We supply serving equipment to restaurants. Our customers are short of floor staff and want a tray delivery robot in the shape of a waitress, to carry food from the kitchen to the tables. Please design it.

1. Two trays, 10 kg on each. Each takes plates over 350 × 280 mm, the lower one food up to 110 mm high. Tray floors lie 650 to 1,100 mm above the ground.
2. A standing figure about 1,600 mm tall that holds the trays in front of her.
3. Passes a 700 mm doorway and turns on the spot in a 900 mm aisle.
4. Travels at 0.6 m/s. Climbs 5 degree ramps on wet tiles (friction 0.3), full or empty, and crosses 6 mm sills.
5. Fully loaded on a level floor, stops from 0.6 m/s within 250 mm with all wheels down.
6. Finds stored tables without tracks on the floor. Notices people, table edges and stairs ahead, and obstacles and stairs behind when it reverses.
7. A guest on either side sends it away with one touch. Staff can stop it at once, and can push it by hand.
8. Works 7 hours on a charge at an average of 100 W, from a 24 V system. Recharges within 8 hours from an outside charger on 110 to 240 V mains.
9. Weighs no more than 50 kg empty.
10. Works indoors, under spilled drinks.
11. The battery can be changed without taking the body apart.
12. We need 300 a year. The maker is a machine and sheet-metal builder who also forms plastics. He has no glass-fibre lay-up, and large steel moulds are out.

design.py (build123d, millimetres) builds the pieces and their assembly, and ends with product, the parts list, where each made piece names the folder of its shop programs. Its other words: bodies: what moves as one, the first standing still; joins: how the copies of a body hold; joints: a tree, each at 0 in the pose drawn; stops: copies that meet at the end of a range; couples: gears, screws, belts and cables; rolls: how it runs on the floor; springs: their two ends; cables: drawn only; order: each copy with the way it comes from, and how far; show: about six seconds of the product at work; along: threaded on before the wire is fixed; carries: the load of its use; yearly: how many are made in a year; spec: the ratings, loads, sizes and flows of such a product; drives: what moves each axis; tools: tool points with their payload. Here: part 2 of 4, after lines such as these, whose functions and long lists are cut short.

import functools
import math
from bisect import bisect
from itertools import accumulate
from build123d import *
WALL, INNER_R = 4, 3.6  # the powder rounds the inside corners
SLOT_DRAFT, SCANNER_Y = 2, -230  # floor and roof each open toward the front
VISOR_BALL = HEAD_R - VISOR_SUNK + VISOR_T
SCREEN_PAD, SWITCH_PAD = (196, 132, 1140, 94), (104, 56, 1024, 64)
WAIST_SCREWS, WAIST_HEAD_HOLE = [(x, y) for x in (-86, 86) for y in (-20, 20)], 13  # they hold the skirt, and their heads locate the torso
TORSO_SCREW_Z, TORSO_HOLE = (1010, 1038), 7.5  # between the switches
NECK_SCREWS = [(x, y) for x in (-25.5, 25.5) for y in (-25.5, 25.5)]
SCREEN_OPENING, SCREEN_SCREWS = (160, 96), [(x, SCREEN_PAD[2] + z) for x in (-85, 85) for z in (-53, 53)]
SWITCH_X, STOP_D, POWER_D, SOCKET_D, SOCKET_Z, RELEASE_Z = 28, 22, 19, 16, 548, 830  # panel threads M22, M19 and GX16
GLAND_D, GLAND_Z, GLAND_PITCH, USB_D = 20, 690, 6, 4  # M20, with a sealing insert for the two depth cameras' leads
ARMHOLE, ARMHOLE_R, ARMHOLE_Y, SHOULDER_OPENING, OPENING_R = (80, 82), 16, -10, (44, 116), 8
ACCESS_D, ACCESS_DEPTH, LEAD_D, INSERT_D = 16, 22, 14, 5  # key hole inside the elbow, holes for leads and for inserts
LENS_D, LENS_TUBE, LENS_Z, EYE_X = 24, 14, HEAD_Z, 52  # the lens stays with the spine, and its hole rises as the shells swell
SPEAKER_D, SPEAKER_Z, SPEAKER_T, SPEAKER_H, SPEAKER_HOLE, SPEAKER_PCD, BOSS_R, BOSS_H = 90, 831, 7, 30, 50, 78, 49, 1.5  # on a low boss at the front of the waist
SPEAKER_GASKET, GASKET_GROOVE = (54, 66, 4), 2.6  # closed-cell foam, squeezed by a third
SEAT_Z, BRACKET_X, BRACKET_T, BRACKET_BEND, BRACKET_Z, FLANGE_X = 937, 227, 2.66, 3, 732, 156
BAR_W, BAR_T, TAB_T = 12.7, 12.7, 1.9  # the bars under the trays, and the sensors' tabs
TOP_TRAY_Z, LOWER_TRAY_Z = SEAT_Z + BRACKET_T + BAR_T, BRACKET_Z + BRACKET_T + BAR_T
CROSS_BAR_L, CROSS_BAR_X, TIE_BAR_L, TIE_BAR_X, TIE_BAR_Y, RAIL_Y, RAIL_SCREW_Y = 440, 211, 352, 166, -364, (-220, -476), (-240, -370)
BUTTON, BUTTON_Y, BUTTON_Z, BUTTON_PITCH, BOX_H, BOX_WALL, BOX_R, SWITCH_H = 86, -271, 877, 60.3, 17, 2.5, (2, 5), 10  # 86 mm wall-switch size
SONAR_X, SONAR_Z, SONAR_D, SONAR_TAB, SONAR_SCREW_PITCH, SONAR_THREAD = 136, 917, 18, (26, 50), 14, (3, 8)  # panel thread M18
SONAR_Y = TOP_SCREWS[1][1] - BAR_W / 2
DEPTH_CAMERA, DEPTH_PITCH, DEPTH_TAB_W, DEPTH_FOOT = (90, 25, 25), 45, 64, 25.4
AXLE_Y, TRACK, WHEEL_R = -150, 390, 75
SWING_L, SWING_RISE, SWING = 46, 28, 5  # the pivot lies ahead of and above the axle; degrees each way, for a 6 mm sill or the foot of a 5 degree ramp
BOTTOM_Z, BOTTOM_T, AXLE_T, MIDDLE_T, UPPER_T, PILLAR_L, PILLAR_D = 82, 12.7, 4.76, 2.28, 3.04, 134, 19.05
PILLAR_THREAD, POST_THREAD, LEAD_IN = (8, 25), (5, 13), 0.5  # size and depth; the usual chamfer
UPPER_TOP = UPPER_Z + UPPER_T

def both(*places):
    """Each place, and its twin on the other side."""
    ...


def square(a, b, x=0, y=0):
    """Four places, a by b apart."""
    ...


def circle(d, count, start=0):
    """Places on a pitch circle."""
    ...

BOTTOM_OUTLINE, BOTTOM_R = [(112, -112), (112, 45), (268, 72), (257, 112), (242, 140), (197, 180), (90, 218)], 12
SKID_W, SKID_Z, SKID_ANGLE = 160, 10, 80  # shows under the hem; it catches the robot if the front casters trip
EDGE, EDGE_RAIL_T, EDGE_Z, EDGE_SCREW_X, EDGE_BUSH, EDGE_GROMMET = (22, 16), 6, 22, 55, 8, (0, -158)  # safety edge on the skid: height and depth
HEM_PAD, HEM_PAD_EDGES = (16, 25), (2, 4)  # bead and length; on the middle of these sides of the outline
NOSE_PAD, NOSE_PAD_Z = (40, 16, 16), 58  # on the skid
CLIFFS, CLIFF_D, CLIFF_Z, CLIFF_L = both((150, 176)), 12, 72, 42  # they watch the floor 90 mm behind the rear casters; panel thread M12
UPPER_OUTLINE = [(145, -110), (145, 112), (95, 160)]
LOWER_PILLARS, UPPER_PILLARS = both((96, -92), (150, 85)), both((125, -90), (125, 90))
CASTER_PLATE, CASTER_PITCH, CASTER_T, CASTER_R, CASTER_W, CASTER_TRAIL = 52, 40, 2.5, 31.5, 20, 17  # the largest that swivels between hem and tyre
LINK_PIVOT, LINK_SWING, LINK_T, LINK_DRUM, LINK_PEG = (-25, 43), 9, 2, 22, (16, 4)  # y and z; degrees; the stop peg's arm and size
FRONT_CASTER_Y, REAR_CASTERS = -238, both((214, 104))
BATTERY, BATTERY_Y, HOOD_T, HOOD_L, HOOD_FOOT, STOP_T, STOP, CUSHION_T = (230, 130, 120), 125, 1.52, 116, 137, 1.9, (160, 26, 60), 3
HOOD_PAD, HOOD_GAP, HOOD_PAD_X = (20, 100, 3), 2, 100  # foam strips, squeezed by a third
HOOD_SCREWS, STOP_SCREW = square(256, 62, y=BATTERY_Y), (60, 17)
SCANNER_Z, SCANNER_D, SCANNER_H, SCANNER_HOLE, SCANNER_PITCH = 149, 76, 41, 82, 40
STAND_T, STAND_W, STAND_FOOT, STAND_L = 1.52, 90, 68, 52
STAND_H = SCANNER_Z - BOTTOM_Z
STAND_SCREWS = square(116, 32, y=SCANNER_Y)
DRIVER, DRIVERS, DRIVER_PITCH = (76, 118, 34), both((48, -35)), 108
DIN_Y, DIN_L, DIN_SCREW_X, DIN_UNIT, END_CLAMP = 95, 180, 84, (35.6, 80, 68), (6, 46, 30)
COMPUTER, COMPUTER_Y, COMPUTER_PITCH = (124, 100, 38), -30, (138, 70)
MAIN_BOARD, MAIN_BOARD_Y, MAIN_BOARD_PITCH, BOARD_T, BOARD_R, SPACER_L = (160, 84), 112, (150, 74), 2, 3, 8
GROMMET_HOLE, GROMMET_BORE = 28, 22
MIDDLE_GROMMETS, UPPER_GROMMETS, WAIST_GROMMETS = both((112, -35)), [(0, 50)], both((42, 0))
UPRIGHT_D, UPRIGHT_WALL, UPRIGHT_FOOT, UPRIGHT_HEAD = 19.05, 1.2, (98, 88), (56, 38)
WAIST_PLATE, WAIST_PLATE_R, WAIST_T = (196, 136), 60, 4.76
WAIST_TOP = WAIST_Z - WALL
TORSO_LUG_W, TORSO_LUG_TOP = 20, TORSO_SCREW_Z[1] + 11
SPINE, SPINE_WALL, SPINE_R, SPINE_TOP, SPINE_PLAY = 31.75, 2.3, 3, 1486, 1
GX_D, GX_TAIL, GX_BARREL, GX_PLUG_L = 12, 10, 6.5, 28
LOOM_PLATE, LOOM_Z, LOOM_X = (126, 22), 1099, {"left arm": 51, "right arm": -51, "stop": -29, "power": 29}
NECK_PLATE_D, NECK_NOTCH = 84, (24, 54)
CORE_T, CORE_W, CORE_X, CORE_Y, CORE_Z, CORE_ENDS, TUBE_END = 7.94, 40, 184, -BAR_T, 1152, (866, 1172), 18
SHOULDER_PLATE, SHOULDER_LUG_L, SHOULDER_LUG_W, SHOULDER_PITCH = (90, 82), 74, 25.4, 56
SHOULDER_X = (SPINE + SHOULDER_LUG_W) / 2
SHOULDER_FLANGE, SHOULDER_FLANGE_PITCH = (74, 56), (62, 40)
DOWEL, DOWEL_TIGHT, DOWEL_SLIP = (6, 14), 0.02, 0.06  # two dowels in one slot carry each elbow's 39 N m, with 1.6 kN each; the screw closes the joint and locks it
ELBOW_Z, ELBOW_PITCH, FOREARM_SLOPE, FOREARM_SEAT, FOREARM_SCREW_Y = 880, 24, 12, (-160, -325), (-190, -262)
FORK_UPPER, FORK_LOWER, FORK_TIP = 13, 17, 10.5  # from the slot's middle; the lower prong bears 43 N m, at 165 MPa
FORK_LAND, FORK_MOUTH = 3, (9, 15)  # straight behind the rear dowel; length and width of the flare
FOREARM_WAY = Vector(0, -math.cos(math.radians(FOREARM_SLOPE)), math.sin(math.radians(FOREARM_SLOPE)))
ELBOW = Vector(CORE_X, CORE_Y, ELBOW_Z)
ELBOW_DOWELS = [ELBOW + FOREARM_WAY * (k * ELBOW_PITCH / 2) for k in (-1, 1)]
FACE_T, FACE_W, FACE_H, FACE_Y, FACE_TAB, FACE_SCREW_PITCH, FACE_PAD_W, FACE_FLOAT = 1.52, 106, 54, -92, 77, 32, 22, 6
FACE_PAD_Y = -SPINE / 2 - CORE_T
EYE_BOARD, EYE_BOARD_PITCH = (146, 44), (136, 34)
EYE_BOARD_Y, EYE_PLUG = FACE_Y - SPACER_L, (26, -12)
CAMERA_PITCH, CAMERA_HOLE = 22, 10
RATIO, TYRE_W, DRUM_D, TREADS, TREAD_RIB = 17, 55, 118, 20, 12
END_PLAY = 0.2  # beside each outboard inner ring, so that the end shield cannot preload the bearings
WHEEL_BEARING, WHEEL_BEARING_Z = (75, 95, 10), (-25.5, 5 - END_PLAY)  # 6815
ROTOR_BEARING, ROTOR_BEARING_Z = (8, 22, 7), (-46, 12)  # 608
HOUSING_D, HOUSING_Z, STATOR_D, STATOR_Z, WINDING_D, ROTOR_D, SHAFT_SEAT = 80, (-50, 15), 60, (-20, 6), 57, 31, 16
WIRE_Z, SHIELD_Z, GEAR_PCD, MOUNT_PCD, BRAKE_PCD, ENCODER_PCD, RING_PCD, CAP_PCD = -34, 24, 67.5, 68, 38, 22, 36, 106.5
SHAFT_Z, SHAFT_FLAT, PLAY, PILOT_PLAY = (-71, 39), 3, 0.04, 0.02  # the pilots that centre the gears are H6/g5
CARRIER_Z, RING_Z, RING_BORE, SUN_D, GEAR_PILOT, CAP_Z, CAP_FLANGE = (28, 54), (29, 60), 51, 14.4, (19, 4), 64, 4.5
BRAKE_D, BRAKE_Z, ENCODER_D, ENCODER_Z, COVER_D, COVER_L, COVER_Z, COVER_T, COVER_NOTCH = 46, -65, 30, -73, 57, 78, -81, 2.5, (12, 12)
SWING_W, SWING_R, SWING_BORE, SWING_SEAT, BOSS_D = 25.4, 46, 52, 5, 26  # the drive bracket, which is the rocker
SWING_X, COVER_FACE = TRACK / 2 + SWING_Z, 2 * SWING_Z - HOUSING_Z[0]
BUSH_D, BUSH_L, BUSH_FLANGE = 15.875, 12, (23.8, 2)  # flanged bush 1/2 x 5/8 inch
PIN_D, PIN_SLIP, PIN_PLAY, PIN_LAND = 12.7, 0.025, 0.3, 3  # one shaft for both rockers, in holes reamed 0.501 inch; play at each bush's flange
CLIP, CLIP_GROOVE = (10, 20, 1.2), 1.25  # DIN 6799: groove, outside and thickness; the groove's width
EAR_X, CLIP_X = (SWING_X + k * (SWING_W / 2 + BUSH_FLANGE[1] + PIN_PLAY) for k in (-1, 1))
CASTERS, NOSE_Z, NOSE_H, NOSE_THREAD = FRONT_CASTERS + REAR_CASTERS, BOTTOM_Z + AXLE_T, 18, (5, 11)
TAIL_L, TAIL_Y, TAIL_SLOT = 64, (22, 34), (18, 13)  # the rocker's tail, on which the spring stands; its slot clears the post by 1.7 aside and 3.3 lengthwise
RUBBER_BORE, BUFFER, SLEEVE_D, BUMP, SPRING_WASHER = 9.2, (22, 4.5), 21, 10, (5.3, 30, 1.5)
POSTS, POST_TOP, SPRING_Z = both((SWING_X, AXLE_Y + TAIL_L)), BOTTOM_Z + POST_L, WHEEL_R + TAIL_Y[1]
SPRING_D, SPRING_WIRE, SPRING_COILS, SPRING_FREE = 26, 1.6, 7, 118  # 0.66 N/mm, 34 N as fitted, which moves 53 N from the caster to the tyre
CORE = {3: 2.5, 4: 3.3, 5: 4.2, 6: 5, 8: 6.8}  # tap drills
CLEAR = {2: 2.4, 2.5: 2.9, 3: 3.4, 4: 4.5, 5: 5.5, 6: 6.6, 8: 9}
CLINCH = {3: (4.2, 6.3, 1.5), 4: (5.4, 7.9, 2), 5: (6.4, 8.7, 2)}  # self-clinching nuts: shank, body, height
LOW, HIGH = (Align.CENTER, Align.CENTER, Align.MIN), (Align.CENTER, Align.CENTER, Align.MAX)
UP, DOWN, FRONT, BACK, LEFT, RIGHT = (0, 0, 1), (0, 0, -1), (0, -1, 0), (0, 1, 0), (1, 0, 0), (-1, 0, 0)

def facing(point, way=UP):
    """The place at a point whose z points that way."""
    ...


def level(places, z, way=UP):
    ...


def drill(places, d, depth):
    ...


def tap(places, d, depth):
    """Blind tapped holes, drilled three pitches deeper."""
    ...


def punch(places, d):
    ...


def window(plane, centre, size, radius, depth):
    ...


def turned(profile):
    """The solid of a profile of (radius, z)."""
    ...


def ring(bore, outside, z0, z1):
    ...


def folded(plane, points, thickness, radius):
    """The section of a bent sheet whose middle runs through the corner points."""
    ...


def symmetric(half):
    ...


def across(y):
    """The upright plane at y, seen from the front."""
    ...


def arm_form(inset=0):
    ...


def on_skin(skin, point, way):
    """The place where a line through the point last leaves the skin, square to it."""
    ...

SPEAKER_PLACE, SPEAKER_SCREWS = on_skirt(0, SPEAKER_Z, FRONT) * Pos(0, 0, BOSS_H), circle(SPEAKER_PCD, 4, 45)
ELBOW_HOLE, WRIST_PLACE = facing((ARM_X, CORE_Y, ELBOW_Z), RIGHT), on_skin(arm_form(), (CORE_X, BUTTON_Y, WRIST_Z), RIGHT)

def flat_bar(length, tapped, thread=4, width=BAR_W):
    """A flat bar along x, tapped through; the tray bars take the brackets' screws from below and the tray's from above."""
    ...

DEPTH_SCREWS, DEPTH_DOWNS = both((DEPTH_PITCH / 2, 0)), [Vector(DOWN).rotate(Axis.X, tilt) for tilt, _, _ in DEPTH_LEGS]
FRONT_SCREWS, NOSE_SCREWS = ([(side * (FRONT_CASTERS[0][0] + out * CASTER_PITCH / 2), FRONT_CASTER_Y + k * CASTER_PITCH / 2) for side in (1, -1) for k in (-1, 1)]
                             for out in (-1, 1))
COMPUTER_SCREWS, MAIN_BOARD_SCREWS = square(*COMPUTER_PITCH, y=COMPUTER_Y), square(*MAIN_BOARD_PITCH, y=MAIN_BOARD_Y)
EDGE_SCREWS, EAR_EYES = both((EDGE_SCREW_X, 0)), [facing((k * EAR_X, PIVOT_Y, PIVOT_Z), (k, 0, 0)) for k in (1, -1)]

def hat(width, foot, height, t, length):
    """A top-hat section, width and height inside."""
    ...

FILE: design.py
def make_battery_stop():
    # The rear one is the lid: two screws free the pack
    t = STOP_T
    with BuildPart() as part:
        extrude(folded(Plane.YZ, [(STOP[1], t / 2), (t / 2, t / 2), (t / 2, STOP[2])], t, 2), amount=STOP[0] / 2, both=True)
        drill(level(both(STOP_SCREW), t), CLEAR[4], t)
    return part.part


def make_scanner_stand():
    with BuildPart() as part:
        hat(STAND_W, STAND_FOOT, STAND_H - STAND_T, STAND_T, STAND_L)
        drill(level([(x, y - SCANNER_Y) for x, y in STAND_SCREWS], STAND_T), CLEAR[4], STAND_T)
        drill(level(square(SCANNER_PITCH, SCANNER_PITCH), STAND_H), CLEAR[3], STAND_T)
    return part.part


# ================================================================ mast: one MIG weldment from the upper plate to the head
def make_upper_plate():
    with BuildPart() as part:
        with BuildSketch() as plan:
            Polygon(*symmetric(UPPER_OUTLINE), align=None)
            fillet(plan.vertices(), 15)
            punch(UPPER_PILLARS, CLEAR[8])
            punch(UPPER_GROMMETS, GROMMET_HOLE)
            punch(COMPUTER_SCREWS + MAIN_BOARD_SCREWS, 3)
            punch(square(*(2 * v for v in UPRIGHT_FOOT)), 5)  # vents
        extrude(amount=UPPER_T)
    return part.part


UPRIGHT_RISE = WAIST_TOP - WAIST_T - UPPER_TOP
UPRIGHT_LEAN = math.degrees(math.atan(math.dist(UPRIGHT_FOOT, UPRIGHT_HEAD) / UPRIGHT_RISE))
UPRIGHT_L = UPRIGHT_RISE / math.cos(math.radians(UPRIGHT_LEAN))


def make_upright():
    cut = Vector(UP).rotate(Axis.Y, -UPRIGHT_LEAN)
    with BuildPart() as part:
        add(ring(UPRIGHT_D - 2 * UPRIGHT_WALL, UPRIGHT_D, -10, UPRIGHT_L + 10))
        split(bisect_by=Plane((0, 0, 0), z_dir=cut))
        split(bisect_by=Plane((0, 0, UPRIGHT_L), z_dir=-cut))
    return part.part


def make_waist_plate():
    with BuildPart() as part:
        with BuildSketch():
            RectangleRounded(*WAIST_PLATE, WAIST_PLATE_R)
            punch(WAIST_SCREWS, 5)
            punch(WAIST_GROMMETS, GROMMET_HOLE)
            punch([(0, 0)], 12)  # drains the spine
        extrude(amount=WAIST_T)
    return part.part


def square_tube(start, end):
    with BuildPart() as part:
        with BuildSketch(Plane.XY.offset(start)):
            RectangleRounded(SPINE, SPINE, SPINE_R)
            offset(amount=-SPINE_WALL, mode=Mode.SUBTRACT)
        extrude(amount=end - start)
    return part.part


def make_spine():
    return square_tube(WAIST_TOP, SPINE_TOP)


FACE_PAD_TAPS, TORSO_LUG_TAPS = [(0, k * FACE_SCREW_PITCH / 2) for k in (-1, 1)], [(0, z - WAIST_TOP) for z in TORSO_SCREW_Z]
FACE_SCREWS = [facing((x, FACE_PAD_Y, LENS_Z + z), FRONT) for x, z in FACE_PAD_TAPS]


def make_face_pad():
    # Gives the face bracket's screws their length of thread
    with BuildPart() as part:
        with BuildSketch():
            RectangleRounded(FACE_PAD_W, FACE_H, 3)
            punch(FACE_PAD_TAPS, 5)
        extrude(amount=CORE_T)
    return part.part


def make_torso_lug():
    # Holds the torso down on the skirt
    with BuildPart() as part:
        with BuildSketch():
            Rectangle(TORSO_LUG_W, TORSO_LUG_TOP - WAIST_TOP, align=(Align.CENTER, Align.MIN))
            punch(TORSO_LUG_TAPS, 5)
        extrude(amount=WAIST_T)
        chamfer(part.edges().filter_by(Axis.Z).group_by(Axis.Y)[-1], 4)
    return part.part


def make_shoulder_plate():
    # Stands on the spine's back, behind the screen
    with BuildPart() as part:
        with BuildSketch():
            RectangleRounded(*SHOULDER_PLATE, 8)
            punch(square(2 * SHOULDER_X, SHOULDER_PITCH), CLEAR[8])
        extrude(amount=CORE_T)
    return part.part


def make_socket_plate():
    # Stands on the spine's back, under the shoulder plate
    with BuildPart() as part:
        with BuildSketch():
            RectangleRounded(*LOOM_PLATE, 4)
            punch([(x, 0) for x in LOOM_X.values()], GX_D + 0.3)
        extrude(amount=MIDDLE_T)
    return part.part


def make_neck_plate():
    # Lies in the head as the nut of the neck screws, and slides on the spine
    with BuildPart() as part:
        with BuildSketch():
            Circle(NECK_PLATE_D / 2)
            RectangleRounded(SPINE + SPINE_PLAY, SPINE + SPINE_PLAY, 2, mode=Mode.SUBTRACT)
            RectangleRounded(*NECK_NOTCH, 3, mode=Mode.SUBTRACT)  # face pad and cables pass here
            punch(NECK_SCREWS, 4)
        extrude(amount=WAIST_T)
    return part.part


SHOULDER_LUG = SHOULDER_LUG_L, (-SHOULDER_PITCH / 2, SHOULDER_PITCH / 2), 8, SHOULDER_LUG_W


def make_shoulder_lug():
    # Lies on the shoulder plate, and stops against the spine
    return flat_bar(*SHOULDER_LUG)


def make_shoulder_tube():
    return square_tube(0, CORE_X - TUBE_END)


def make_shoulder_flange():
    # Straddles the tube from below; the leads pass over it
    with BuildPart() as part:
        with BuildSketch():
            with Locations((ARMHOLE_Y, 0)):
                RectangleRounded(*SHOULDER_FLANGE, 6)
                punch(square(*SHOULDER_FLANGE_PITCH), CLEAR[4])
            with Locations((CORE_Y, -SPINE / 2)):
                RectangleRounded(SPINE + 0.3, 2 * SPINE, 2, align=(Align.CENTER, Align.MIN), mode=Mode.SUBTRACT)
        extrude(amount=UPPER_T)
    return part.part


ELBOW_TAP, DOWEL_SEATS, DOWEL_BORE = facing(ELBOW, RIGHT), [facing(p, RIGHT) for p in ELBOW_DOWELS], DOWEL[0] - DOWEL_TIGHT


def dowel_holes(places, d):
    """Reamed through, with a lead-in."""
    drill(places, d, CORE_T)
    with Locations(*places):
        Cone(d / 2, d / 2 + LEAD_IN, LEAD_IN, align=HIGH, mode=Mode.SUBTRACT)


def make_left_core():
    with BuildPart() as part:
        with BuildSketch(Plane.YZ.offset(CORE_X)) as flat:
            with Locations((CORE_Y, sum(CORE_ENDS) / 2)):
                Rectangle(CORE_W, CORE_ENDS[1] - CORE_ENDS[0])
            fillet(flat.vertices().group_by(Axis.Y)[0], 10)
        extrude(amount=CORE_T)
        drill([ELBOW_TAP], 8, CORE_T)
        dowel_holes(DOWEL_SEATS, DOWEL_BORE)
    return part.part


def make_right_core():
    with BuildPart() as part:
        add(make_left_core())
        mirror(about=Plane.YZ, mode=Mode.REPLACE)
    return part.part


FOREARM_HOLE = facing((CORE_T / 2, CORE_Y, ELBOW_Z), LEFT)
FOREARM_TAPS, FOREARM_THREAD = level([(0, y) for y in FOREARM_SCREW_Y], SEAT_Z), (5, 11)
FORK_PLANE, FORK_W = Plane(FOREARM_HOLE.position, x_dir=FOREARM_WAY, z_dir=LEFT), DOWEL[0] + DOWEL_SLIP
FORK_THROAT = -ELBOW_PITCH / 2 - FORK_LAND


def forearm_blank():
    way = Vector(FOREARM_WAY.Y, FOREARM_WAY.Z)
    spot = lambda along, up: Vector(CORE_Y, ELBOW_Z) + way * along + Vector(way.Y, -way.X) * up
    edge = lambda up, y: spot(0, up) + way * ((y - spot(0, up).X) / way.X)
    tip, mouth = FORK_THROAT - FORK_MOUTH[0], FORK_MOUTH[1] / 2
    with BuildPart() as part:
        with BuildSketch(Plane.YZ):
            with BuildLine():
                Polyline(spot(0, FORK_UPPER), spot(tip, FORK_TIP), spot(tip, mouth), spot(FORK_THROAT, FORK_W / 2), spot(FORK_THROAT, -FORK_W / 2), spot(tip, -mouth),
                         spot(tip, -FORK_TIP), spot(0, -FORK_LOWER), edge(-FORK_LOWER, FOREARM_SEAT[1]), (FOREARM_SEAT[1], SEAT_Z), (FOREARM_SEAT[0], SEAT_Z),
                         edge(FORK_UPPER, FOREARM_SEAT[0]), close=True)
            make_face()
        extrude(amount=CORE_T / 2, both=True)
    return part.part


def make_forearm_core():
    # It slides straight back from the palm: the fork's flare finds both dowels, and the slot's end stops on the front one.
    # Only then does the elbow screw pass its hole, which can be seen through the key hole
    with BuildPart() as part:
        add(forearm_blank())
        with BuildSketch(FORK_PLANE):
            SlotCenterPoint(((FORK_THROAT + ELBOW_PITCH / 2) / 2, 0), (ELBOW_PITCH / 2, 0), FORK_W)
        extrude(amount=-CORE_T, mode=Mode.SUBTRACT)
        drill([FOREARM_HOLE], CLEAR[8], CORE_T)
        tap(FOREARM_TAPS, *FOREARM_THREAD)
    return part.part


EYE_SCREWS = [(x, LENS_Z + z) for x, z in square(*EYE_BOARD_PITCH)]
FACE_HOLES = [facing((x, FACE_Y, z), FRONT) for x, z in EYE_SCREWS]


def make_face_bracket():
    # Carries eyes and camera
    t = FACE_T
    half = [(FACE_TAB, FACE_Y + t / 2), ((FACE_W + t) / 2, FACE_Y + t / 2), ((FACE_W + t) / 2, FACE_PAD_Y - t / 2)]
    with BuildPart() as part:
        extrude(folded(Plane.XY.offset(LENS_Z), symmetric(half), t, 1.5), amount=FACE_H / 2, both=True)
        with BuildSketch(across(FACE_PAD_Y)):
            with Locations(*((x, LENS_Z + z) for x, z in FACE_PAD_TAPS)):
                SlotCenterToCenter(FACE_FLOAT, CLEAR[5], rotation=90)  # to set the lens in the visor's hole
        extrude(amount=t, mode=Mode.SUBTRACT)
        drill(FACE_HOLES, CLINCH[3][0], t)
    return part.part


# ================================================================ hub drive
# Wheel bearings, C3: the outer rings turn and sit in N6 bores, the inner ones stand and slide on an f6 journal; rotor bearings: K6 and k5
TIGHT_IN, TIGHT_SMALL = 0.02, 0.006
JOURNAL, OUTER_SEAT, ROTOR_SEAT = (WHEEL_BEARING[0] - PLAY) / 2, (WHEEL_BEARING[1] - TIGHT_IN) / 2, (ROTOR_BEARING[1] - TIGHT_SMALL) / 2
SHAFT_WAY = 9  # radius of the holes that the shaft passes


def chamfered(r, z, dr, dz, size=LEAD_IN):
    """A corner of a profile, broken: first along the face, then along the round."""
    return [(r + dr * size, z), (r, z + dz * size)]


HOUSING_R = (HOUSING_D - PLAY) / 2
HOUSING_OUTSIDE = [*chamfered(JOURNAL, HOUSING_Z[1], -1, -1), (JOURNAL, WHEEL_BEARING_Z[0]), (HOUSING_R, WHEEL_BEARING_Z[0]),
                   *chamfered(HOUSING_R, HOUSING_Z[0], -1, 1)[::-1]]
HOUSING_INSIDE = [*chamfered(STATOR_D / 2, HOUSING_Z[1], 1, -1), (STATOR_D / 2, STATOR_Z[0]), (WINDING_D / 2, STATOR_Z[0]),
                  (WINDING_D / 2, ROTOR_BEARING_Z[0] + ROTOR_BEARING[2]), *chamfered(ROTOR_SEAT, ROTOR_BEARING_Z[0] + ROTOR_BEARING[2], 1, -1),
                  (ROTOR_SEAT, ROTOR_BEARING_Z[0]), (SHAFT_WAY, ROTOR_BEARING_Z[0]), (SHAFT_WAY, HOUSING_Z[0])]
GEAR_SCREWS, MOUNT_SCREWS, BRAKE_SCREWS = circle(GEAR_PCD, 4), circle(MOUNT_PCD, 4, 45), circle(BRAKE_PCD, 3, 30)
ENCODER_SCREWS, RING_SCREWS, CAP_SCREWS = circle(ENCODER_PCD, 2), circle(RING_PCD, 4, 45), circle(CAP_PCD, 6)
HOUSING_TAPS = [(level(GEAR_SCREWS, HOUSING_Z[1]), 4, 10), (level(MOUNT_SCREWS, HOUSING_Z[0], DOWN), 5, 12), (level(BRAKE_SCREWS, HOUSING_Z[0], DOWN), 3, 6.5)]
WIRE_HOLE, WIRE_D, WIRE_DEPTH = facing((0, HOUSING_R, WIRE_Z), BACK), 7, 14


def make_motor_housing():
    # The fixed axle of the wheel: the motor sits in it, and both wheel bearings on it
    with BuildPart() as part:
        add(turned(HOUSING_OUTSIDE + HOUSING_INSIDE[::-1]))
        for holes in HOUSING_TAPS:
            tap(*holes)
        drill([WIRE_HOLE], WIRE_D, WIRE_DEPTH)
    return part.part


SPIGOT_R, PILOT_R = (STATOR_D - PILOT_PLAY) / 2, GEAR_PILOT[0] / 2
SHIELD_OUTSIDE = [*chamfered(SPIGOT_R, ROTOR_BEARING_Z[1], -1, 1), (SPIGOT_R, HOUSING_Z[1]), (HOUSING_D / 2, HOUSING_Z[1]),
                  *chamfered(HOUSING_D / 2, SHIELD_Z, -1, -1)[::-1]]
SHIELD_INSIDE = [*chamfered(ROTOR_SEAT, ROTOR_BEARING_Z[1], 1, 1), (ROTOR_SEAT, ROTOR_BEARING_Z[1] + ROTOR_BEARING[2]),
                 (PILOT_R, ROTOR_BEARING_Z[1] + ROTOR_BEARING[2]), *chamfered(PILOT_R, SHIELD_Z, 1, -1)[::-1]]


def make_end_shield():
    # Spigot, bearing seat and the bore for the planet carrier's pilot are cut in one chucking
    with BuildPart() as part:
        add(turned(SHIELD_OUTSIDE + SHIELD_INSIDE[::-1]))
        drill(level(GEAR_SCREWS, SHIELD_Z), CLEAR[4], SHIELD_Z - HOUSING_Z[1])
    return part.part


SHAFT_R, ABUTMENT_R, ROTOR_R = (ROTOR_BEARING[0] + TIGHT_SMALL) / 2, 5.5, (SHAFT_SEAT - PLAY) / 2
COLLAR_R, COLLAR_Z, ABUTMENT_Z = 9, STATOR_Z[0] - 4, ROTOR_BEARING_Z[1] - END_PLAY
SHAFT_GEAR_END = [*chamfered(SHAFT_R, SHAFT_Z[1], -1, -1), (SHAFT_R, ABUTMENT_Z), (ABUTMENT_R, ABUTMENT_Z), (ABUTMENT_R, STATOR_Z[1] + 1),
                  *chamfered(ROTOR_R, STATOR_Z[1] + 1, -1, -1), (ROTOR_R, STATOR_Z[0]), (COLLAR_R, STATOR_Z[0]), (COLLAR_R, COLLAR_Z)]
SHAFT_BRAKE_END = [*chamfered(SHAFT_R, SHAFT_Z[0], -1, 1), (SHAFT_R, ROTOR_BEARING_Z[0] + ROTOR_BEARING[2]),
                   (ABUTMENT_R, ROTOR_BEARING_Z[0] + ROTOR_BEARING[2]), (ABUTMENT_R, COLLAR_Z), (COLLAR_R, COLLAR_Z)]
SHAFT_FLATS = (SHAFT_Z[0], HOUSING_Z[0] - 1), (SHIELD_Z + 1, SHAFT_Z[1])


def make_rotor_shaft():
    # Flats drive the sun gear at one end, brake disc and code wheel at the other
    with BuildPart() as part:
        add(turned([(0, SHAFT_Z[1]), *SHAFT_GEAR_END, *SHAFT_BRAKE_END[-2::-1], (0, SHAFT_Z[0])]))
        for z0, z1 in SHAFT_FLATS:
            with Locations((0, SHAFT_FLAT + 1, z0)):
                Box(10, 2, z1 - z0, align=LOW, mode=Mode.SUBTRACT)
    return part.part


DRUM_R, DRUM_END, DRUM_WAIST = (DRUM_D - 0.1) / 2, TYRE_W / 2, 45.5
DRUM_OUTSIDE = [*chamfered(DRUM_R, DRUM_END, -1, -1, 1), *chamfered(DRUM_R, -DRUM_END, -1, 1, 1)[::-1]]
DRUM_OUTER_SEAT = [*chamfered(OUTER_SEAT, DRUM_END, 1, -1), (OUTER_SEAT, WHEEL_BEARING_Z[1]), (DRUM_WAIST, WHEEL_BEARING_Z[1])]
DRUM_INNER_SEAT = [*chamfered(OUTER_SEAT, -DRUM_END, 1, 1), (OUTER_SEAT, WHEEL_BEARING_Z[0] + WHEEL_BEARING[2]), (DRUM_WAIST, WHEEL_BEARING_Z[0] + WHEEL_BEARING[2])]
DRUM_TAPS = level(CAP_SCREWS, DRUM_END), 4, 10


def make_hub_drum():
    with BuildPart() as part:
        add(turned(DRUM_OUTSIDE + DRUM_INNER_SEAT + DRUM_OUTER_SEAT[::-1]))
        tap(*DRUM_TAPS)
    return part.part


CAP_R, CAP_SPIGOT = DRUM_D / 2 - 1, OUTER_SEAT - PILOT_PLAY / 2
CAP_DOME = [(40, CAP_Z), (46, CAP_Z - 6), (46, DRUM_END + CAP_FLANGE), *chamfered(CAP_R, DRUM_END + CAP_FLANGE, -1, -1)]
CAP_RIM = [*chamfered(CAP_SPIGOT, DRUM_END - 3, -1, 1), (CAP_SPIGOT, DRUM_END), (CAP_R, DRUM_END), CAP_DOME[-1]]
CAP_INSIDE = [*chamfered(43, DRUM_END - 3, 1, 1), (43, RING_Z[1] - 4), (39, RING_Z[1]), (6, RING_Z[1]), (6, CAP_Z)]

def make_hub_cap():
    # Takes the torque from the ring gear to the drum; the ring gear's pilot sits in its middle
    with BuildPart() as part:
        add(turned(CAP_DOME + CAP_RIM[-2::-1] + CAP_INSIDE))
        drill(level(CAP_SCREWS, DRUM_END + CAP_FLANGE) + level(RING_SCREWS, CAP_Z), CLEAR[4], CAP_FLANGE + 0.1)
    return part.part


def make_tyre():
    # Staggered grooves run out to each side of a plain middle rib
    with BuildPart() as part:
        add(ring(DRUM_D, 2 * WHEEL_R, -TYRE_W / 2, TYRE_W / 2))
        fillet(part.edges().filter_by(GeomType.CIRCLE).group_by(SortBy.RADIUS)[-1], 4)
        for k in (-1, 1):
            with BuildSketch(Plane.XY.offset(k * TREAD_RIB / 2)):
                with PolarLocations(WHEEL_R, TREADS, k * 90 / TREADS):
                    Circle(2)
            extrude(amount=k * TYRE_W, mode=Mode.SUBTRACT)
    return part.part


COVER_SCREWS, COVER_THREAD = circle(MOUNT_PCD, 2), (3, 7)
PIVOT, NOSE_END, NOSE_UNDER = (-SWING_L, SWING_RISE), FRONT_CASTER_Y - CASTER_PLATE / 2 - 2 - AXLE_Y, NOSE_Z - WHEEL_R
NOSE_TAPS = [facing((y - AXLE_Y, NOSE_UNDER, 0), FRONT) for _, y in NOSE_SCREWS[:2]]


def drive_bracket_outline():
    """About the axle, with x to the rear."""
    crest = SWING_RISE + BOSS_D / 2
    with BuildSketch() as plan:
        Circle(SWING_R)
        Polygon((NOSE_END, NOSE_UNDER), (0, NOSE_UNDER), (0, crest), (-SWING_L - BOSS_D / 4, crest), (NOSE_END, NOSE_UNDER + NOSE_H), align=None)
        with Locations((0, TAIL_Y[0])):
            Rectangle(TAIL_L + SPRING_D / 2 + 1, TAIL_Y[1] - TAIL_Y[0], align=Align.MIN)
        fillet(plan.vertices().filter_by(lambda v: abs(math.hypot(v.X, v.Y) - SWING_R) < 0.01 and v.Y > 1), 5)
    return plan.sketch


def make_drive_bracket():
    # The rocker, with the front caster under its nose; its two faces are alike, so that it serves left and right
    with BuildPart() as part:
        with BuildSketch():
            add(drive_bracket_outline())
            punch([(0, 0)], SWING_BORE)
            punch([PIVOT], BUSH_D)
            punch(MOUNT_SCREWS, CLEAR[5])
            punch(COVER_SCREWS, CORE[COVER_THREAD[0]])
        extrude(amount=SWING_W / 2)
        drill([Pos(0, 0, SWING_W / 2)], HOUSING_D, SWING_SEAT)
        drill(level(COVER_SCREWS, SWING_W / 2 - SWING_SEAT), *COVER_THREAD)
        rims = part.edges().group_by(Axis.Z)[-1].filter_by(GeomType.CIRCLE)
        chamfer(rims.filter_by(lambda e: round(2 * e.radius, 3) in (BUSH_D, HOUSING_D)), LEAD_IN)
        mirror(about=Plane.XY)
        with BuildSketch(across(TAIL_Y[1])):
            with Locations((TAIL_L, 0)):
                SlotOverall(*TAIL_SLOT)
        extrude(amount=TAIL_Y[1] - TAIL_Y[0], mode=Mode.SUBTRACT)
        tap(NOSE_TAPS, *NOSE_THREAD)
    return part.part


PIN_END = CLIP_X + CLIP_GROOVE + PIN_LAND


def make_pivot_pin():
    # Cut from induction-hardened, ground shafting; a clip at each end keeps the rocker on
    with BuildPart() as part:
        Cylinder(PIN_D / 2, 2 * PIN_END)
        chamfer(part.edges().filter_by(GeomType.CIRCLE), LEAD_IN)
        for z in (CLIP_X, -CLIP_X - CLIP_GROOVE):
            add(ring(CLIP[0], PIN_D + 1, z, z + CLIP_GROOVE), mode=Mode.SUBTRACT)
    return part.part


def cover_cup(inset):
    with BuildPart() as cup:
        with BuildSketch(Plane.XY.offset(COVER_FACE)):
            Circle(COVER_D / 2 - inset)
        extrude(amount=COVER_Z + inset - COVER_FACE, taper=1.5)
        fillet(cup.edges().group_by(Axis.Z)[0], COVER_T + 1 - inset)
    return cup.part


def make_brake_cover():
    # The notch is open to the rim, so the cover goes on over leads that have their plugs
    width, depth = COVER_NOTCH
    with BuildPart() as part:
        add(cover_cup(0))
        with BuildSketch(Plane.XY.offset(COVER_FACE)):
            RectangleRounded(COVER_L, 14, 5)
            punch(COVER_SCREWS, CLEAR[3])
        extrude(amount=-COVER_T)
        add(cover_cup(COVER_T), mode=Mode.SUBTRACT)
        with BuildSketch(across(0)) as notch:
            with Locations((0, COVER_FACE)):
                Trapezoid(width, depth, 87, rotation=180, align=(Align.CENTER, Align.MIN))
            fillet(notch.vertices().group_by(Axis.Y)[0], 3)
        extrude(amount=-COVER_D, mode=Mode.SUBTRACT)
    return part.part


def make_spring():
    return ring(SPRING_D - 2 * SPRING_WIRE, SPRING_D, 0, POST_TOP - SPRING_Z)


# ================================================================ boards
def board(size, pitch):
    with BuildPart() as part:
        with BuildSketch():
            RectangleRounded(*size, BOARD_R)
            punch(square(*pitch), 3.2)
        extrude(amount=BOARD_T)
    return part.part


def make_main_board():
    return board(MAIN_BOARD, MAIN_BOARD_PITCH)


CAMERA_SCREWS = circle(CAMERA_PITCH, 2)


def make_eye_board():
    with BuildPart() as part:
        add(board(EYE_BOARD, EYE_BOARD_PITCH))
        drill(level(CAMERA_SCREWS, BOARD_T), 2.2, BOARD_T)
        drill(level([(0, 0)], BOARD_T), CAMERA_HOLE, BOARD_T)
    return part.part


# ================================================================ bought units
def shaft_hole(z0, z1):
    """The bore with a flat, for the rotor shaft."""
    with BuildSketch(Plane.XY.offset(z0)) as bore:
        Circle(SHAFT_R + PLAY / 2)
        with Locations((0, SHAFT_FLAT + 1.02)):
            Rectangle(10, 2, mode=Mode.SUBTRACT)
    extrude(bore.sketch, amount=z1 - z0, mode=Mode.SUBTRACT)


def make_stator():
    with BuildPart() as part:
        add(ring(ROTOR_D + 1, STATOR_D - PLAY, *STATOR_Z))
        with PolarLocations(22.5, 12):
            with Locations((0, 0, sum(STATOR_Z) / 2)):
                Box(10, 8, STATOR_Z[1] - STATOR_Z[0] + 10)
    return part.part


def make_rotor():
    return ring(SHAFT_SEAT, ROTOR_D, *STATOR_Z)


def make_sun_gear():
    with BuildPart() as part:
        add(ring(0, SUN_D, SHAFT_FLATS[1][0], CARRIER_Z[1]))
        shaft_hole(SHAFT_FLATS[1][0], SHAFT_Z[1])
    return part.part


def make_planet_carrier():
    with BuildPart() as part:
        add(ring(SUN_D + 1, HOUSING_D, SHIELD_Z, CARRIER_Z[0]))
        add(ring(SUN_D + 1, RING_BORE - 1, *CARRIER_Z))
        add(ring(SUN_D + 1, GEAR_PILOT[0] - PILOT_PLAY, SHIELD_Z - GEAR_PILOT[1], SHIELD_Z))
        drill(level(GEAR_SCREWS, CARRIER_Z[0]), CLEAR[4], CARRIER_Z[0] - SHIELD_Z)
    return part.part


def make_ring_gear():
    with BuildPart() as part:
        add(ring(0, 58, *RING_Z))
        add(ring(0, 12 - PILOT_PLAY, RING_Z[1], RING_Z[1] + 3))
        add(ring(0, RING_BORE, RING_Z[0], CARRIER_Z[1] + 0.5), mode=Mode.SUBTRACT)
        drill(level(RING_SCREWS, RING_Z[1]), 4, 5.5)
    return part.part


def make_brake():
    with BuildPart() as part:
        add(ring(9, BRAKE_D, BRAKE_Z, HOUSING_Z[0]))
        add(ring(0, 31, HOUSING_Z[0] - 6.5, HOUSING_Z[0] - 1.5), mode=Mode.SUBTRACT)
        drill(level(BRAKE_SCREWS, HOUSING_Z[0]), CLEAR[3], HOUSING_Z[0] - BRAKE_Z)
        drill(level(ENCODER_SCREWS, BRAKE_Z, DOWN), 2.5, 6)
    return part.part


def make_brake_disc():
    with BuildPart() as part:
        add(ring(0, 30, HOUSING_Z[0] - 6.3, HOUSING_Z[0] - 1.7))
        shaft_hole(BRAKE_Z, HOUSING_Z[0])
    return part.part


def make_encoder():
    with BuildPart() as part:
        add(ring(0, ENCODER_D, ENCODER_Z, BRAKE_Z))
        add(ring(0, 9, SHAFT_Z[0] - 0.5, BRAKE_Z), mode=Mode.SUBTRACT)
        add(ring(0, 17, SHAFT_Z[0] - 0.2, BRAKE_Z - 1.8), mode=Mode.SUBTRACT)
        drill(level(ENCODER_SCREWS, BRAKE_Z), CLEAR[2.5], BRAKE_Z - ENCODER_Z)
    return part.part


def make_code_wheel():
    with BuildPart() as part:
        add(ring(0, 16, SHAFT_Z[0], BRAKE_Z - 2))
        shaft_hole(SHAFT_Z[0], BRAKE_Z)
    return part.part


def make_bearing_ring(size, outer):
    # Balls and seals are drawn with the outer ring, and run in the inner ring's groove
    bore, outside, width = size
    parting, race, ball = (bore + 0.32 * (outside - bore)) / 2, (outside - 0.3 * (outside - bore)) / 2, 0.15 * (outside - bore)
    with BuildPart() as part:
        if outer:
            add(turned([(outside / 2, 0), (outside / 2, width), (race, width), (race, width - 0.3), (parting + 0.04, width - 0.3), (parting + 0.04, 0.3), (race, 0.3), (race, 0)]))
        else:
            add(ring(bore, 2 * parting, 0, width))
        with Locations((0, 0, width / 2)):
            Torus((outside + bore) / 4, ball if outer else ball + 0.04, mode=Mode.ADD if outer else Mode.SUBTRACT)
    return part.part


def make_bush():
    (d, t), r = BUSH_FLANGE, BUSH_D / 2 + 0.02
    return turned([(PIN_D / 2 + 0.03, t), (d / 2, t), (d / 2, 0), (r, 0), (r, LEAD_IN - BUSH_L), (r - LEAD_IN, -BUSH_L), (PIN_D / 2 + 0.03, -BUSH_L)])


def make_clip():
    # Open toward +x
    groove, outside, t = CLIP
    with BuildPart() as part:
        with BuildSketch():
            Circle(outside / 2)
            Circle(groove / 2, mode=Mode.SUBTRACT)
            Rectangle(outside, 0.85 * groove, align=(Align.MIN, Align.CENTER), mode=Mode.SUBTRACT)
        extrude(amount=t)
    return part.part


def make_buffer():
    return ring(RUBBER_BORE, BUFFER[0], 0, BUFFER[1])


def make_stop_sleeve():
    return ring(RUBBER_BORE, SLEEVE_D, 0, POST_TOP - SPRING_Z - BUMP)


def make_spring_washer():
    return ring(*SPRING_WASHER[:2], 0, SPRING_WASHER[2])


def make_hem_pad():
    # Its clip grips the plate's edge; its bead, squeezed by 2.8 mm, centres the skirt, which slides on it
    bead, length = HEM_PAD
    with BuildPart() as part:
        with BuildSketch(Plane.XZ):
            RectangleRounded(bead, BOTTOM_T + 4, 1.5)
            with Locations((bead / 2, 0)):
                Circle(bead / 2)
            Rectangle(bead / 2, BOTTOM_T - 0.3, align=(Align.MAX, Align.CENTER), mode=Mode.SUBTRACT)
        extrude(amount=length / 2, both=True)
    return part.part


def make_nose_pad():
    # Centres the front of the skirt, as the hem pads do behind
    with BuildPart() as part:
        Box(*NOSE_PAD, align=LOW)
        chamfer(part.edges().filter_by(Axis.X).group_by(Axis.Z)[-1], 5)
    return part.part


def make_edge_rail():
    with BuildPart() as part:
        Box(SKID_W, EDGE[0], EDGE_RAIL_T, align=LOW)
        Cylinder(EDGE_BUSH / 2, AXLE_T + 3, align=HIGH)
        drill(level(EDGE_SCREWS, EDGE_RAIL_T), 4, EDGE_RAIL_T)
    return part.part


def make_safety_edge():
    with BuildPart() as part:
        with Locations((0, 0, EDGE_RAIL_T)):
            Box(SKID_W, EDGE[0], EDGE[1] - EDGE_RAIL_T, align=LOW)
        fillet(part.edges().filter_by(Axis.X).group_by(Axis.Z)[-1], 8)
    return part.part


def make_cliff_sensor():
    r = CLIFF_D / 2
    return turned([(0, 0.5), (r - 1.5, 0.5), (r - 1.5, 0), (r, 0), (r, CLIFF_L - 8), (r - 1, CLIFF_L - 8), (r - 1, CLIFF_L), (0, CLIFF_L)])


RACE_Z = BOTTOM_Z - 6  # where a caster's fork meets its plate
LINK_WAY = (Vector(CASTER_TRAIL, CASTER_R) - Vector(LINK_PIVOT)).normalized()
LINK_X, LINK_PEGS = CASTER_W / 2 + 0.4 + LINK_T, [Vector(LINK_PIVOT) + LINK_WAY.rotate(Axis.Z, turn) * LINK_PEG[0] for turn in (0, LINK_SWING)]
YOKE_X = LINK_X + 0.2 + LINK_T


def cross_pin(spot, d, half, mode=Mode.ADD):
    with Locations((0, *tuple(spot)[:2])):
        Cylinder(d / 2, 2 * half, rotation=(0, 90, 0), mode=mode)


def make_caster_plate():
    with BuildPart() as part:
        with BuildSketch(Plane.XY.offset(BOTTOM_Z)):
            RectangleRounded(CASTER_PLATE, CASTER_PLATE, 6)
            punch(square(CASTER_PITCH, CASTER_PITCH), CLEAR[5])
        extrude(amount=-CASTER_T)
        add(turned([(r, RACE_Z + z) for r, z in ((0, 5), (17, 5), (17, 0), (5, 0), (5, -6), (7, -6), (7, -7.5), (0, -7.5))]))
    return part.part


def make_caster_fork():
    y, z = LINK_PIVOT
    with BuildPart() as part:
        with BuildSketch(Plane.YZ) as side:
            Polygon((-13, RACE_Z - 3), (y - 12, z - 8), (y + 21, z - 11), (10, RACE_Z - 3), align=None)
            fillet(side.vertices().filter_by_position(Axis.Y, 0, z), 5)
            SlotCenterPoint((LINK_PEGS[0] + LINK_PEGS[1]) / 2, LINK_PEGS[1], LINK_PEG[1] + 0.06, mode=Mode.SUBTRACT)
        extrude(amount=YOKE_X, both=True)
        Box(2 * (YOKE_X - LINK_T), 100, RACE_Z - 5.95, align=LOW, mode=Mode.SUBTRACT)
        add(ring(0, 40, RACE_Z - 4, RACE_Z - 0.05))
        drill([Pos(0, 0, RACE_Z)], 10.1, 8)
        cross_pin(LINK_PIVOT, 8, YOKE_X)
    return part.part


def make_caster_link():
    # Its drum holds the torsion spring
    axle = Vector(CASTER_TRAIL, CASTER_R)
    with BuildPart() as part:
        with BuildSketch(Plane.YZ):
            SlotCenterPoint((axle + Vector(LINK_PIVOT)) / 2, axle, 14)
        extrude(amount=LINK_X, both=True)
        cross_pin(LINK_PEGS[0], LINK_PEG[1], YOKE_X)
        Box(2 * (LINK_X - LINK_T), 100, RACE_Z, align=LOW, mode=Mode.SUBTRACT)
        cross_pin(axle, 8, LINK_X)
        cross_pin(LINK_PIVOT, LINK_DRUM, LINK_X)
        cross_pin(LINK_PIVOT, 8.1, LINK_X, Mode.SUBTRACT)
    return part.part


def make_caster_wheel():
    with BuildPart() as part:
        add(ring(8.1, 2 * CASTER_R, -CASTER_W / 2, CASTER_W / 2))
        fillet(part.edges().filter_by(GeomType.CIRCLE).group_by(SortBy.RADIUS)[-1], 4)
    return part.part


BATTERY_PORTS = [(x, BATTERY[1] / 2, 72) for x in (60, 0, -60)]  # load, gauge and charger


def make_battery():
    with BuildPart() as part:
        Box(*BATTERY, align=LOW)
        fillet(part.edges(), 4)
        with Locations(*BATTERY_PORTS):
            Box(22, 8, 12)
    return part.part


def make_cushion():
    with BuildPart() as part:
        Box(STOP[0] - 20, CUSHION_T + 1, 40, align=(Align.CENTER, Align.MAX, Align.MIN))
    return part.part


def make_hood_pad():
    with BuildPart() as part:
        Box(*HOOD_PAD, align=HIGH)
    return part.part


def make_scanner():
    with BuildPart() as part:
        r = SCANNER_D / 2
        add(turned([(0, 0), (r, 0), (r, 19), (r - 1.5, 19), (r - 1.5, 20), (r, 20), (r - 1, SCANNER_H - 3), (r - 4, SCANNER_H), (0, SCANNER_H)]))
        drill(level(square(SCANNER_PITCH, SCANNER_PITCH), 0, DOWN), 3, 8)
    return part.part


def make_driver():
    w, length, h = DRIVER
    with BuildPart() as part:
        Box(w, length, 3, align=LOW)
        Box(w, length - 22, h - 8, align=LOW)
        with GridLocations(w - 14, 1, 2, 1):
            Box(10, length - 34, h, align=LOW)  # plug-in terminal strips
        with GridLocations(7, 1, 6, 1):
            Box(2, length - 26, h - 2, align=LOW)
        drill(level([(0, k * DRIVER_PITCH / 2) for k in (-1, 1)], 3), CLEAR[4], 3)
    return part.part


def make_din_rail():
    # Top-hat rail 35 x 7.5, EN 60715
    with BuildPart() as part:
        with BuildSketch(Plane.YZ):
            Polygon(*symmetric([(13.5, 0), (13.5, 6.5), (17.5, 6.5), (17.5, 7.5), (12.5, 7.5), (12.5, 1)]), align=None)
        extrude(amount=DIN_L / 2, both=True)
        drill(level(both((DIN_SCREW_X, 0)), 1), CLEAR[4], 1)
    return part.part


def rail_grip():
    """Half of the claw that takes the 35 mm rail."""
    return [(17.5, 7.5), (17.5, 6.5), (16.9, 6.5), (17.9, 3)]


def make_end_clamp():
    w, length, h = END_CLAMP
    with BuildPart() as part:
        with BuildSketch(Plane.YZ):
            Polygon(*symmetric([*rail_grip(), (length / 2, 3), (length / 2, h)]), align=None)
        extrude(amount=w / 2, both=True)
    return part.part


def din_unit(lever):
    w, length, h = DIN_UNIT
    with BuildPart() as part:
        with BuildSketch(Plane.YZ):
            Polygon(*symmetric([*rail_grip(), (length / 2, 3), (length / 2, h - 16), (22.5, h - 16), (22.5, h)]), align=None)
        extrude(amount=w / 2, both=True)
        with Locations((0, lever[0], h)):
            Box(w - 6, *lever[1:], align=LOW)
        drill(level(square(w / 2, length - 16), h - 16), 7, 3)
    return part.part


def make_fuse_holder():
    return din_unit((0, 38, 4))


def make_breaker():
    return din_unit((8, 7, 9))


def make_relay():
    return din_unit((-8, 14, 1))


def make_computer():
    w, d, h = COMPUTER
    with BuildPart() as part:
        Box(w, d, h - 7, align=LOW)
        fillet(part.edges().filter_by(Axis.Z), 4)
        with GridLocations(8, 1, 14, 1):
            Box(2.5, d - 6, h, align=LOW)
        Box(COMPUTER_PITCH[0] + 12, COMPUTER_PITCH[1] + 14, 2, align=LOW)
        with Locations((0, d / 2, 16)):
            with GridLocations(20, 1, 6, 1):
                Box(14, 4, 8)
        drill(level(square(*COMPUTER_PITCH), 2), CLEAR[3], 2)
    return part.part


def make_screen():
    with BuildPart() as part:
        with BuildSketch():
            RectangleRounded(182, 118, 6)
            punch([(x, z - SCREEN_PAD[2]) for x, z in SCREEN_SCREWS], CLEAR[4])
        extrude(amount=4)
        window(Plane.XY.offset(4), (0, 0), (154, 86), 1, 1)
        with BuildSketch():
            RectangleRounded(SCREEN_OPENING[0] - 1, SCREEN_OPENING[1] - 1, OPENING_R)
        extrude(amount=-22)
    return part.part


def make_stop_switch():
    r = STOP_D / 2
    return turned([(0, -38), (r - 1, -38), (r - 1, -14), (r, -14), (r, 0), (15, 0), (15, 7), (9, 9), (9, 14), (19, 14), (19, 20), (14, 24), (0, 25)])


def make_power_button():
    r = POWER_D / 2
    return turned([(0, -32), (r - 1, -32), (r - 1, -14), (r, -14), (r, 0), (11, 0), (11, 1), (10, 2), (7.5, 2), (7.5, 1.2), (7, 1.2), (7, 2), (0, 2)])


def make_key_switch():
    # The staff's key is not in it
    r = POWER_D / 2
    with BuildPart() as part:
        add(turned([(0, -32), (r - 1, -32), (r - 1, -14), (r, -14), (r, 0), (11, 0), (11, 2), (9.5, 3.5), (6.5, 3.5), (6.5, 2.5), (6, 2.5), (6, 3.5), (0, 3.5)]))
        with Locations((0, 0, 3.5)):
            Box(1.6, 7, 12, align=HIGH, mode=Mode.SUBTRACT)
    return part.part


def make_lead_socket():
    r = GX_D / 2
    return turned([(0, -GX_TAIL), (r - 2, -GX_TAIL), (r - 2, -7), (r, -7), (r, 0), (7.5, 0), (7.5, 1.5), (r, 1.5), (r, GX_BARREL), (4.5, GX_BARREL), (4.5, 0), (0, 0)])


def make_lead_plug():
    r = GX_D / 2
    return turned([(0, 1), (4.4, 1), (4.4, GX_BARREL), (r, GX_BARREL), (r, 2), (7.5, 2), (7.5, 10), (6.2, 10), (6.2, 20), (4.5, 22), (4.5, GX_PLUG_L), (0, GX_PLUG_L)])


def make_gland():
    with BuildPart() as part:
        add(turned([(0, -10), (GLAND_D / 2, -10), (GLAND_D / 2, 0), (13, 0), (13, 1.5), (10, 1.5), (10, 15), (11.5, 15), (11, 19), (8, 22), (0, 22)]))
        for z, height in ((1.5, 4), (8, 7)):
            with BuildSketch(Plane.XY.offset(z)):
                RegularPolygon(12, 6, major_radius=False)
            extrude(amount=height)
        drill(level(both((GLAND_PITCH / 2, 0)), 22), USB_D, 32)
    return part.part


def make_charge_socket():
    r = SOCKET_D / 2
    return turned([(0, -16), (r - 2, -16), (r - 2, -11), (r, -11), (r, 0), (9.5, 0), (9.5, 1.5), (r, 1.5), (r, 7), (6.3, 7), (6.3, 0), (0, 0)])


def make_sonar():
    r = SONAR_D / 2
    return turned([(0, -30), (r - 2, -30), (r - 2, -22), (r, -22), (r, 0), (11.5, 0), (11.5, 2), (10, 4), (8, 4), (8, 3), (7.5, 3), (7.5, 4), (0, 4)])


def make_panel_nut(d):
    with BuildPart() as part:
        with BuildSketch():
            RegularPolygon(d / 2 + 2.5, 6, major_radius=False)
            Circle(d / 2, mode=Mode.SUBTRACT)
        extrude(amount=3)
    return part.part


def make_speaker():
    # Its grille is a shallow dome of rings
    r, basket = SPEAKER_D / 2, SPEAKER_HOLE / 2 - 1
    rings = [(x + dx, SPEAKER_T + 3 - (x / 20) ** 2 - dz) for x in range(32, 4, -4) for dx, dz in ((0.8, 0), (0.8, 2), (-0.8, 2), (-0.8, 0))]
    with BuildPart() as part:
        add(turned([(0, -SPEAKER_H), (20, -SPEAKER_H), (20, -17), (basket, -7), (basket, 0), (r, 0), (r, SPEAKER_T - 1), (r - 1, SPEAKER_T), (35, SPEAKER_T), *rings, (0, SPEAKER_T + 3)]))
        drill(level(SPEAKER_SCREWS, SPEAKER_T), CLEAR[4], SPEAKER_T)
        drill(level(SPEAKER_SCREWS, SPEAKER_T), 7.5, 4)
        add(ring(SPEAKER_GASKET[0] - 2, SPEAKER_GASKET[1] + 2, 0, GASKET_GROOVE), mode=Mode.SUBTRACT)
    return part.part


def make_speaker_gasket():
    return ring(*SPEAKER_GASKET[:2], GASKET_GROOVE - SPEAKER_GASKET[2], GASKET_GROOVE)


def make_depth_camera():
    with BuildPart() as part:
        with BuildSketch():
            RectangleRounded(*DEPTH_CAMERA[:2], 10)
        extrude(amount=DEPTH_CAMERA[2])
        drill(level([(x, 0) for x in (-25, 0, 25)], DEPTH_CAMERA[2]), 10, 1)
        drill(level(DEPTH_SCREWS, 0, DOWN), 3, 5)
    return part.part


def make_camera():
    front, r = VISOR_BALL - 0.4 + EYE_BOARD_Y - BOARD_T, LENS_TUBE / 2
    with BuildPart() as part:
        Box(30, 30, 12, align=LOW)
        add(turned([(0, 0), (r, 0), (r, front), (r - 2, front), (4, front - 1.5), (0, front - 0.5)]))
        drill(level(CAMERA_SCREWS, 0, DOWN), 2, 6)
    return part.part


def make_grommet(t, hole=GROMMET_HOLE, way=GROMMET_BORE):
    r, bore, lip = hole / 2, way / 2, hole / 2 + 1.3
    return turned([(bore, -2), (lip, -2), (lip, 0), (r, 0), (r, t), (lip, t), (lip, t + 2), (bore, t + 2)])


def make_elbow_plug():
    # Its barb springs out behind the wall
    r, grip = ACCESS_D / 2, WALL + 1.6
    return turned([(0, -grip - 2), (r - 1, -grip - 2), (r + 0.5, -grip), (r - 0.3, -grip), (r - 0.3, 0), (r + 2, 0), (r + 2, 0.6), (r - 2, 1.4), (0, 1.6)])


def make_dowel():
    with BuildPart() as part:
        Cylinder(DOWEL[0] / 2, DOWEL[1], align=LOW)
        chamfer(part.edges().filter_by(GeomType.CIRCLE), DOWEL[0] / 10)
    return part.part


def make_spacer():
    """Hexagon spacer, M3 inside and outside."""
    with BuildPart() as part:
        with BuildSketch():
            RegularPolygon(2.75, 6, major_radius=False)
        extrude(amount=SPACER_L)
        Cylinder(1.5, 5, align=HIGH)
        drill([Pos(0, 0, SPACER_L)], 3, 5.5)
    return part.part


def make_insert():
    return ring(4, INSERT_D, -WALL, 0)


def make_clinch_nut(d):
    shank, body, height = CLINCH[d]
    return turned([(d / 2, -0.9), (shank / 2, -0.9), (shank / 2, 0), (body / 2, 0), (body / 2, height), (d / 2, height)])


def make_magnet(size):
    return ring(0, size[0], 0, size[1])


def make_flange_screw():
    with BuildPart() as part:
        add(make_screw(f"ISO7380 M5x{FLANGE_SCREW_L}"))
        add(ring(5, 11.8, 0, 1))
    return part.part


@functools.cache
def make_screw(name):
    standard, size = name.split(" M")
    d, length = map(float, size.split("x"))
    r, tip = d / 2, 0.12 * d
    key = {2: 1.5, 2.5: 2, 3: 2.5, 4: 3, 5: 4, 6: 5, 8: 6}[d]
    if standard == "ISO4762":
        head = {2: 3.8, 2.5: 4.5, 3: 5.5, 4: 7, 5: 8.5, 6: 10, 8: 13}[d] / 2
        top = [(r, 0), (head, 0), (head, 0.9 * d), (head - 0.1 * d, d)]
    else:
        head, key = {3: 5.7, 4: 7.6, 5: 9.5, 6: 10.5, 8: 14}[d] / 2, 0.8 * key
        top = [(r, 0), (head, 0), (head, 0.08 * d), (0.9 * head, 0.22 * d), (0.7 * head, 0.42 * d), (0.5 * head, 0.55 * d)]
    with BuildPart() as part:
        add(turned([(0, -length), (r - tip, -length), (r, tip - length), *top, (0, top[-1][1])]))
        with BuildSketch(Plane.XY.offset(top[-1][1])):
            RegularPolygon(key / 2, 6, major_radius=False)
        extrude(amount=-0.4 * d, mode=Mode.SUBTRACT)
    return part.part


# ================================================================ assembly
DRIVES = [Plane((k * TRACK / 2, AXLE_Y, WHEEL_R), x_dir=(0, k, 0), z_dir=(k, 0, 0)).location for k in (1, -1)]
SWING_ARMS = [Plane((k * SWING_X, AXLE_Y, WHEEL_R), x_dir=BACK, z_dir=LEFT).location for k in (1, -1)]
BUTTON_PLACES = [Plane((k * (BRACKET_X + BRACKET_T), BUTTON_Y, BUTTON_Z), x_dir=(0, k, 0), z_dir=(k, 0, 0)).location for k in (1, -1)]
DEPTH_PLACE = Pos(0, TIE_BAR_Y, LOWER_TRAY_Z - BAR_T)
SONAR_PLACES = [Plane((x, SONAR_Y, SONAR_Z), x_dir=LEFT, z_dir=FRONT).location for x in (SONAR_X, -SONAR_X)]
EYE_PLACE = Plane((0, EYE_BOARD_Y, LENS_Z), x_dir=LEFT, z_dir=FRONT).location
# Screws in the drives, casters, chassis and arms go in with medium thread locker
SCREWS = {"Gear screw": "ISO4762 M4x20", "Mount screw": "ISO4762 M5x25", "Brake screw": "ISO4762 M3x20", "Encoder screw": "ISO4762 M2.5x12",
          "Ring screw": "ISO7380 M4x8", "Cap screw": "ISO4762 M4x12", "Caster screw": "ISO7380 M5x8", "Nose screw": "ISO7380 M5x16", "Pillar screw": "ISO4762 M8x25",
          "Post screw": "ISO4762 M5x12", "Axle screw": "ISO4762 M6x12", "Floor screw": "ISO7380 M4x6", "Scanner screw": "ISO4762 M3x6", "Driver screw": "ISO4762 M4x8",
          "Rail screw": "ISO7380 M4x6", "Computer screw": "ISO4762 M3x6", "Board screw": "ISO7380 M3x6",
          "Shoulder screw": "ISO4762 M8x20", "Elbow screw": "ISO4762 M8x16", "Neck screw": "ISO7380 M4x16", "Arm screw": "ISO7380 M4x8",
          "Face screw": "ISO7380 M5x8", "Camera screw": "ISO4762 M2x6", "Screen screw": "ISO7380 M4x8",
          "Hatch screw": "ISO7380 M4x8", "Hand screw": "ISO7380 M5x10", "Bar screw": "ISO7380 M4x10", "Tray screw": "ISO7380 M4x10",
          "Button screw": "ISO7380 M4x12", "Tab screw": "ISO7380 M3x8", "Cover screw": "ISO4762 M3x8", "Speaker screw": "ISO4762 M4x8",
          "Depth camera screw": "ISO7380 M3x6", "Edge screw": "ISO7380 M4x10"}
FLANGE_SCREWS, FLANGE_SCREW_L = ("Waist screw", "Torso screw"), 10  # M5, with wide heads


def at(places, piece):
    return [place * piece for place in places]


def driven(places=(Pos(),)):
    """The same places in the left and in the right drive."""
    return [drive * place for drive in DRIVES for place in places]


def screws(name, places):
    return at(places, make_screw(SCREWS[name]))


def paired(places):
    """Places on the left, and then their mirror images."""
    flip = lambda v, side: (side * v.X, v.Y, v.Z)
    return [facing(flip(p.position, side), flip(Plane(p).z_dir, side)) for side in (1, -1) for p in places]


def edgewise(inner, width, y=0, z=0):
    """Places of a piece that lies across the robot from x = inner outward, on the left and on the right."""
    return [Plane((x, y, z), x_dir=BACK, z_dir=LEFT).location for x in (inner, -inner - width)]


def hem_pad_place(side, edge):
    a, b = (Vector(side * x, y, BOTTOM_Z + BOTTOM_T / 2) for x, y in BOTTOM_OUTLINE[edge:edge + 2])
    return Plane((a + b) / 2, x_dir=(b - a).cross(Vector(UP)) * side, z_dir=UP).location


HEM_PADS = [hem_pad_place(side, edge) for edge in HEM_PAD_EDGES for side in (1, -1)]
LOOM_SOCKETS = {name: facing((x, SPINE / 2 + MIDDLE_T, LOOM_Z), BACK) for name, x in LOOM_X.items()}
LEAD_SOCKETS = [*LOOM_SOCKETS.values(), *paired([WRIST_PLACE])]
ARM_SOCKETS = LEAD_SOCKETS[:2] + LEAD_SOCKETS[4:]  # behind the screen, and at the hands
ELBOW_PLUGS = paired([on_skin(arm_form(), ELBOW, RIGHT)])

def upright_place(i, j):
    foot = Vector(i * UPRIGHT_FOOT[0], j * UPRIGHT_FOOT[1], UPPER_TOP)
    way = Vector(i * UPRIGHT_HEAD[0], j * UPRIGHT_HEAD[1], WAIST_TOP - WAIST_T) - foot
    return Plane(foot, x_dir=way.cross(Vector(UP)).cross(way) * -1, z_dir=way).location
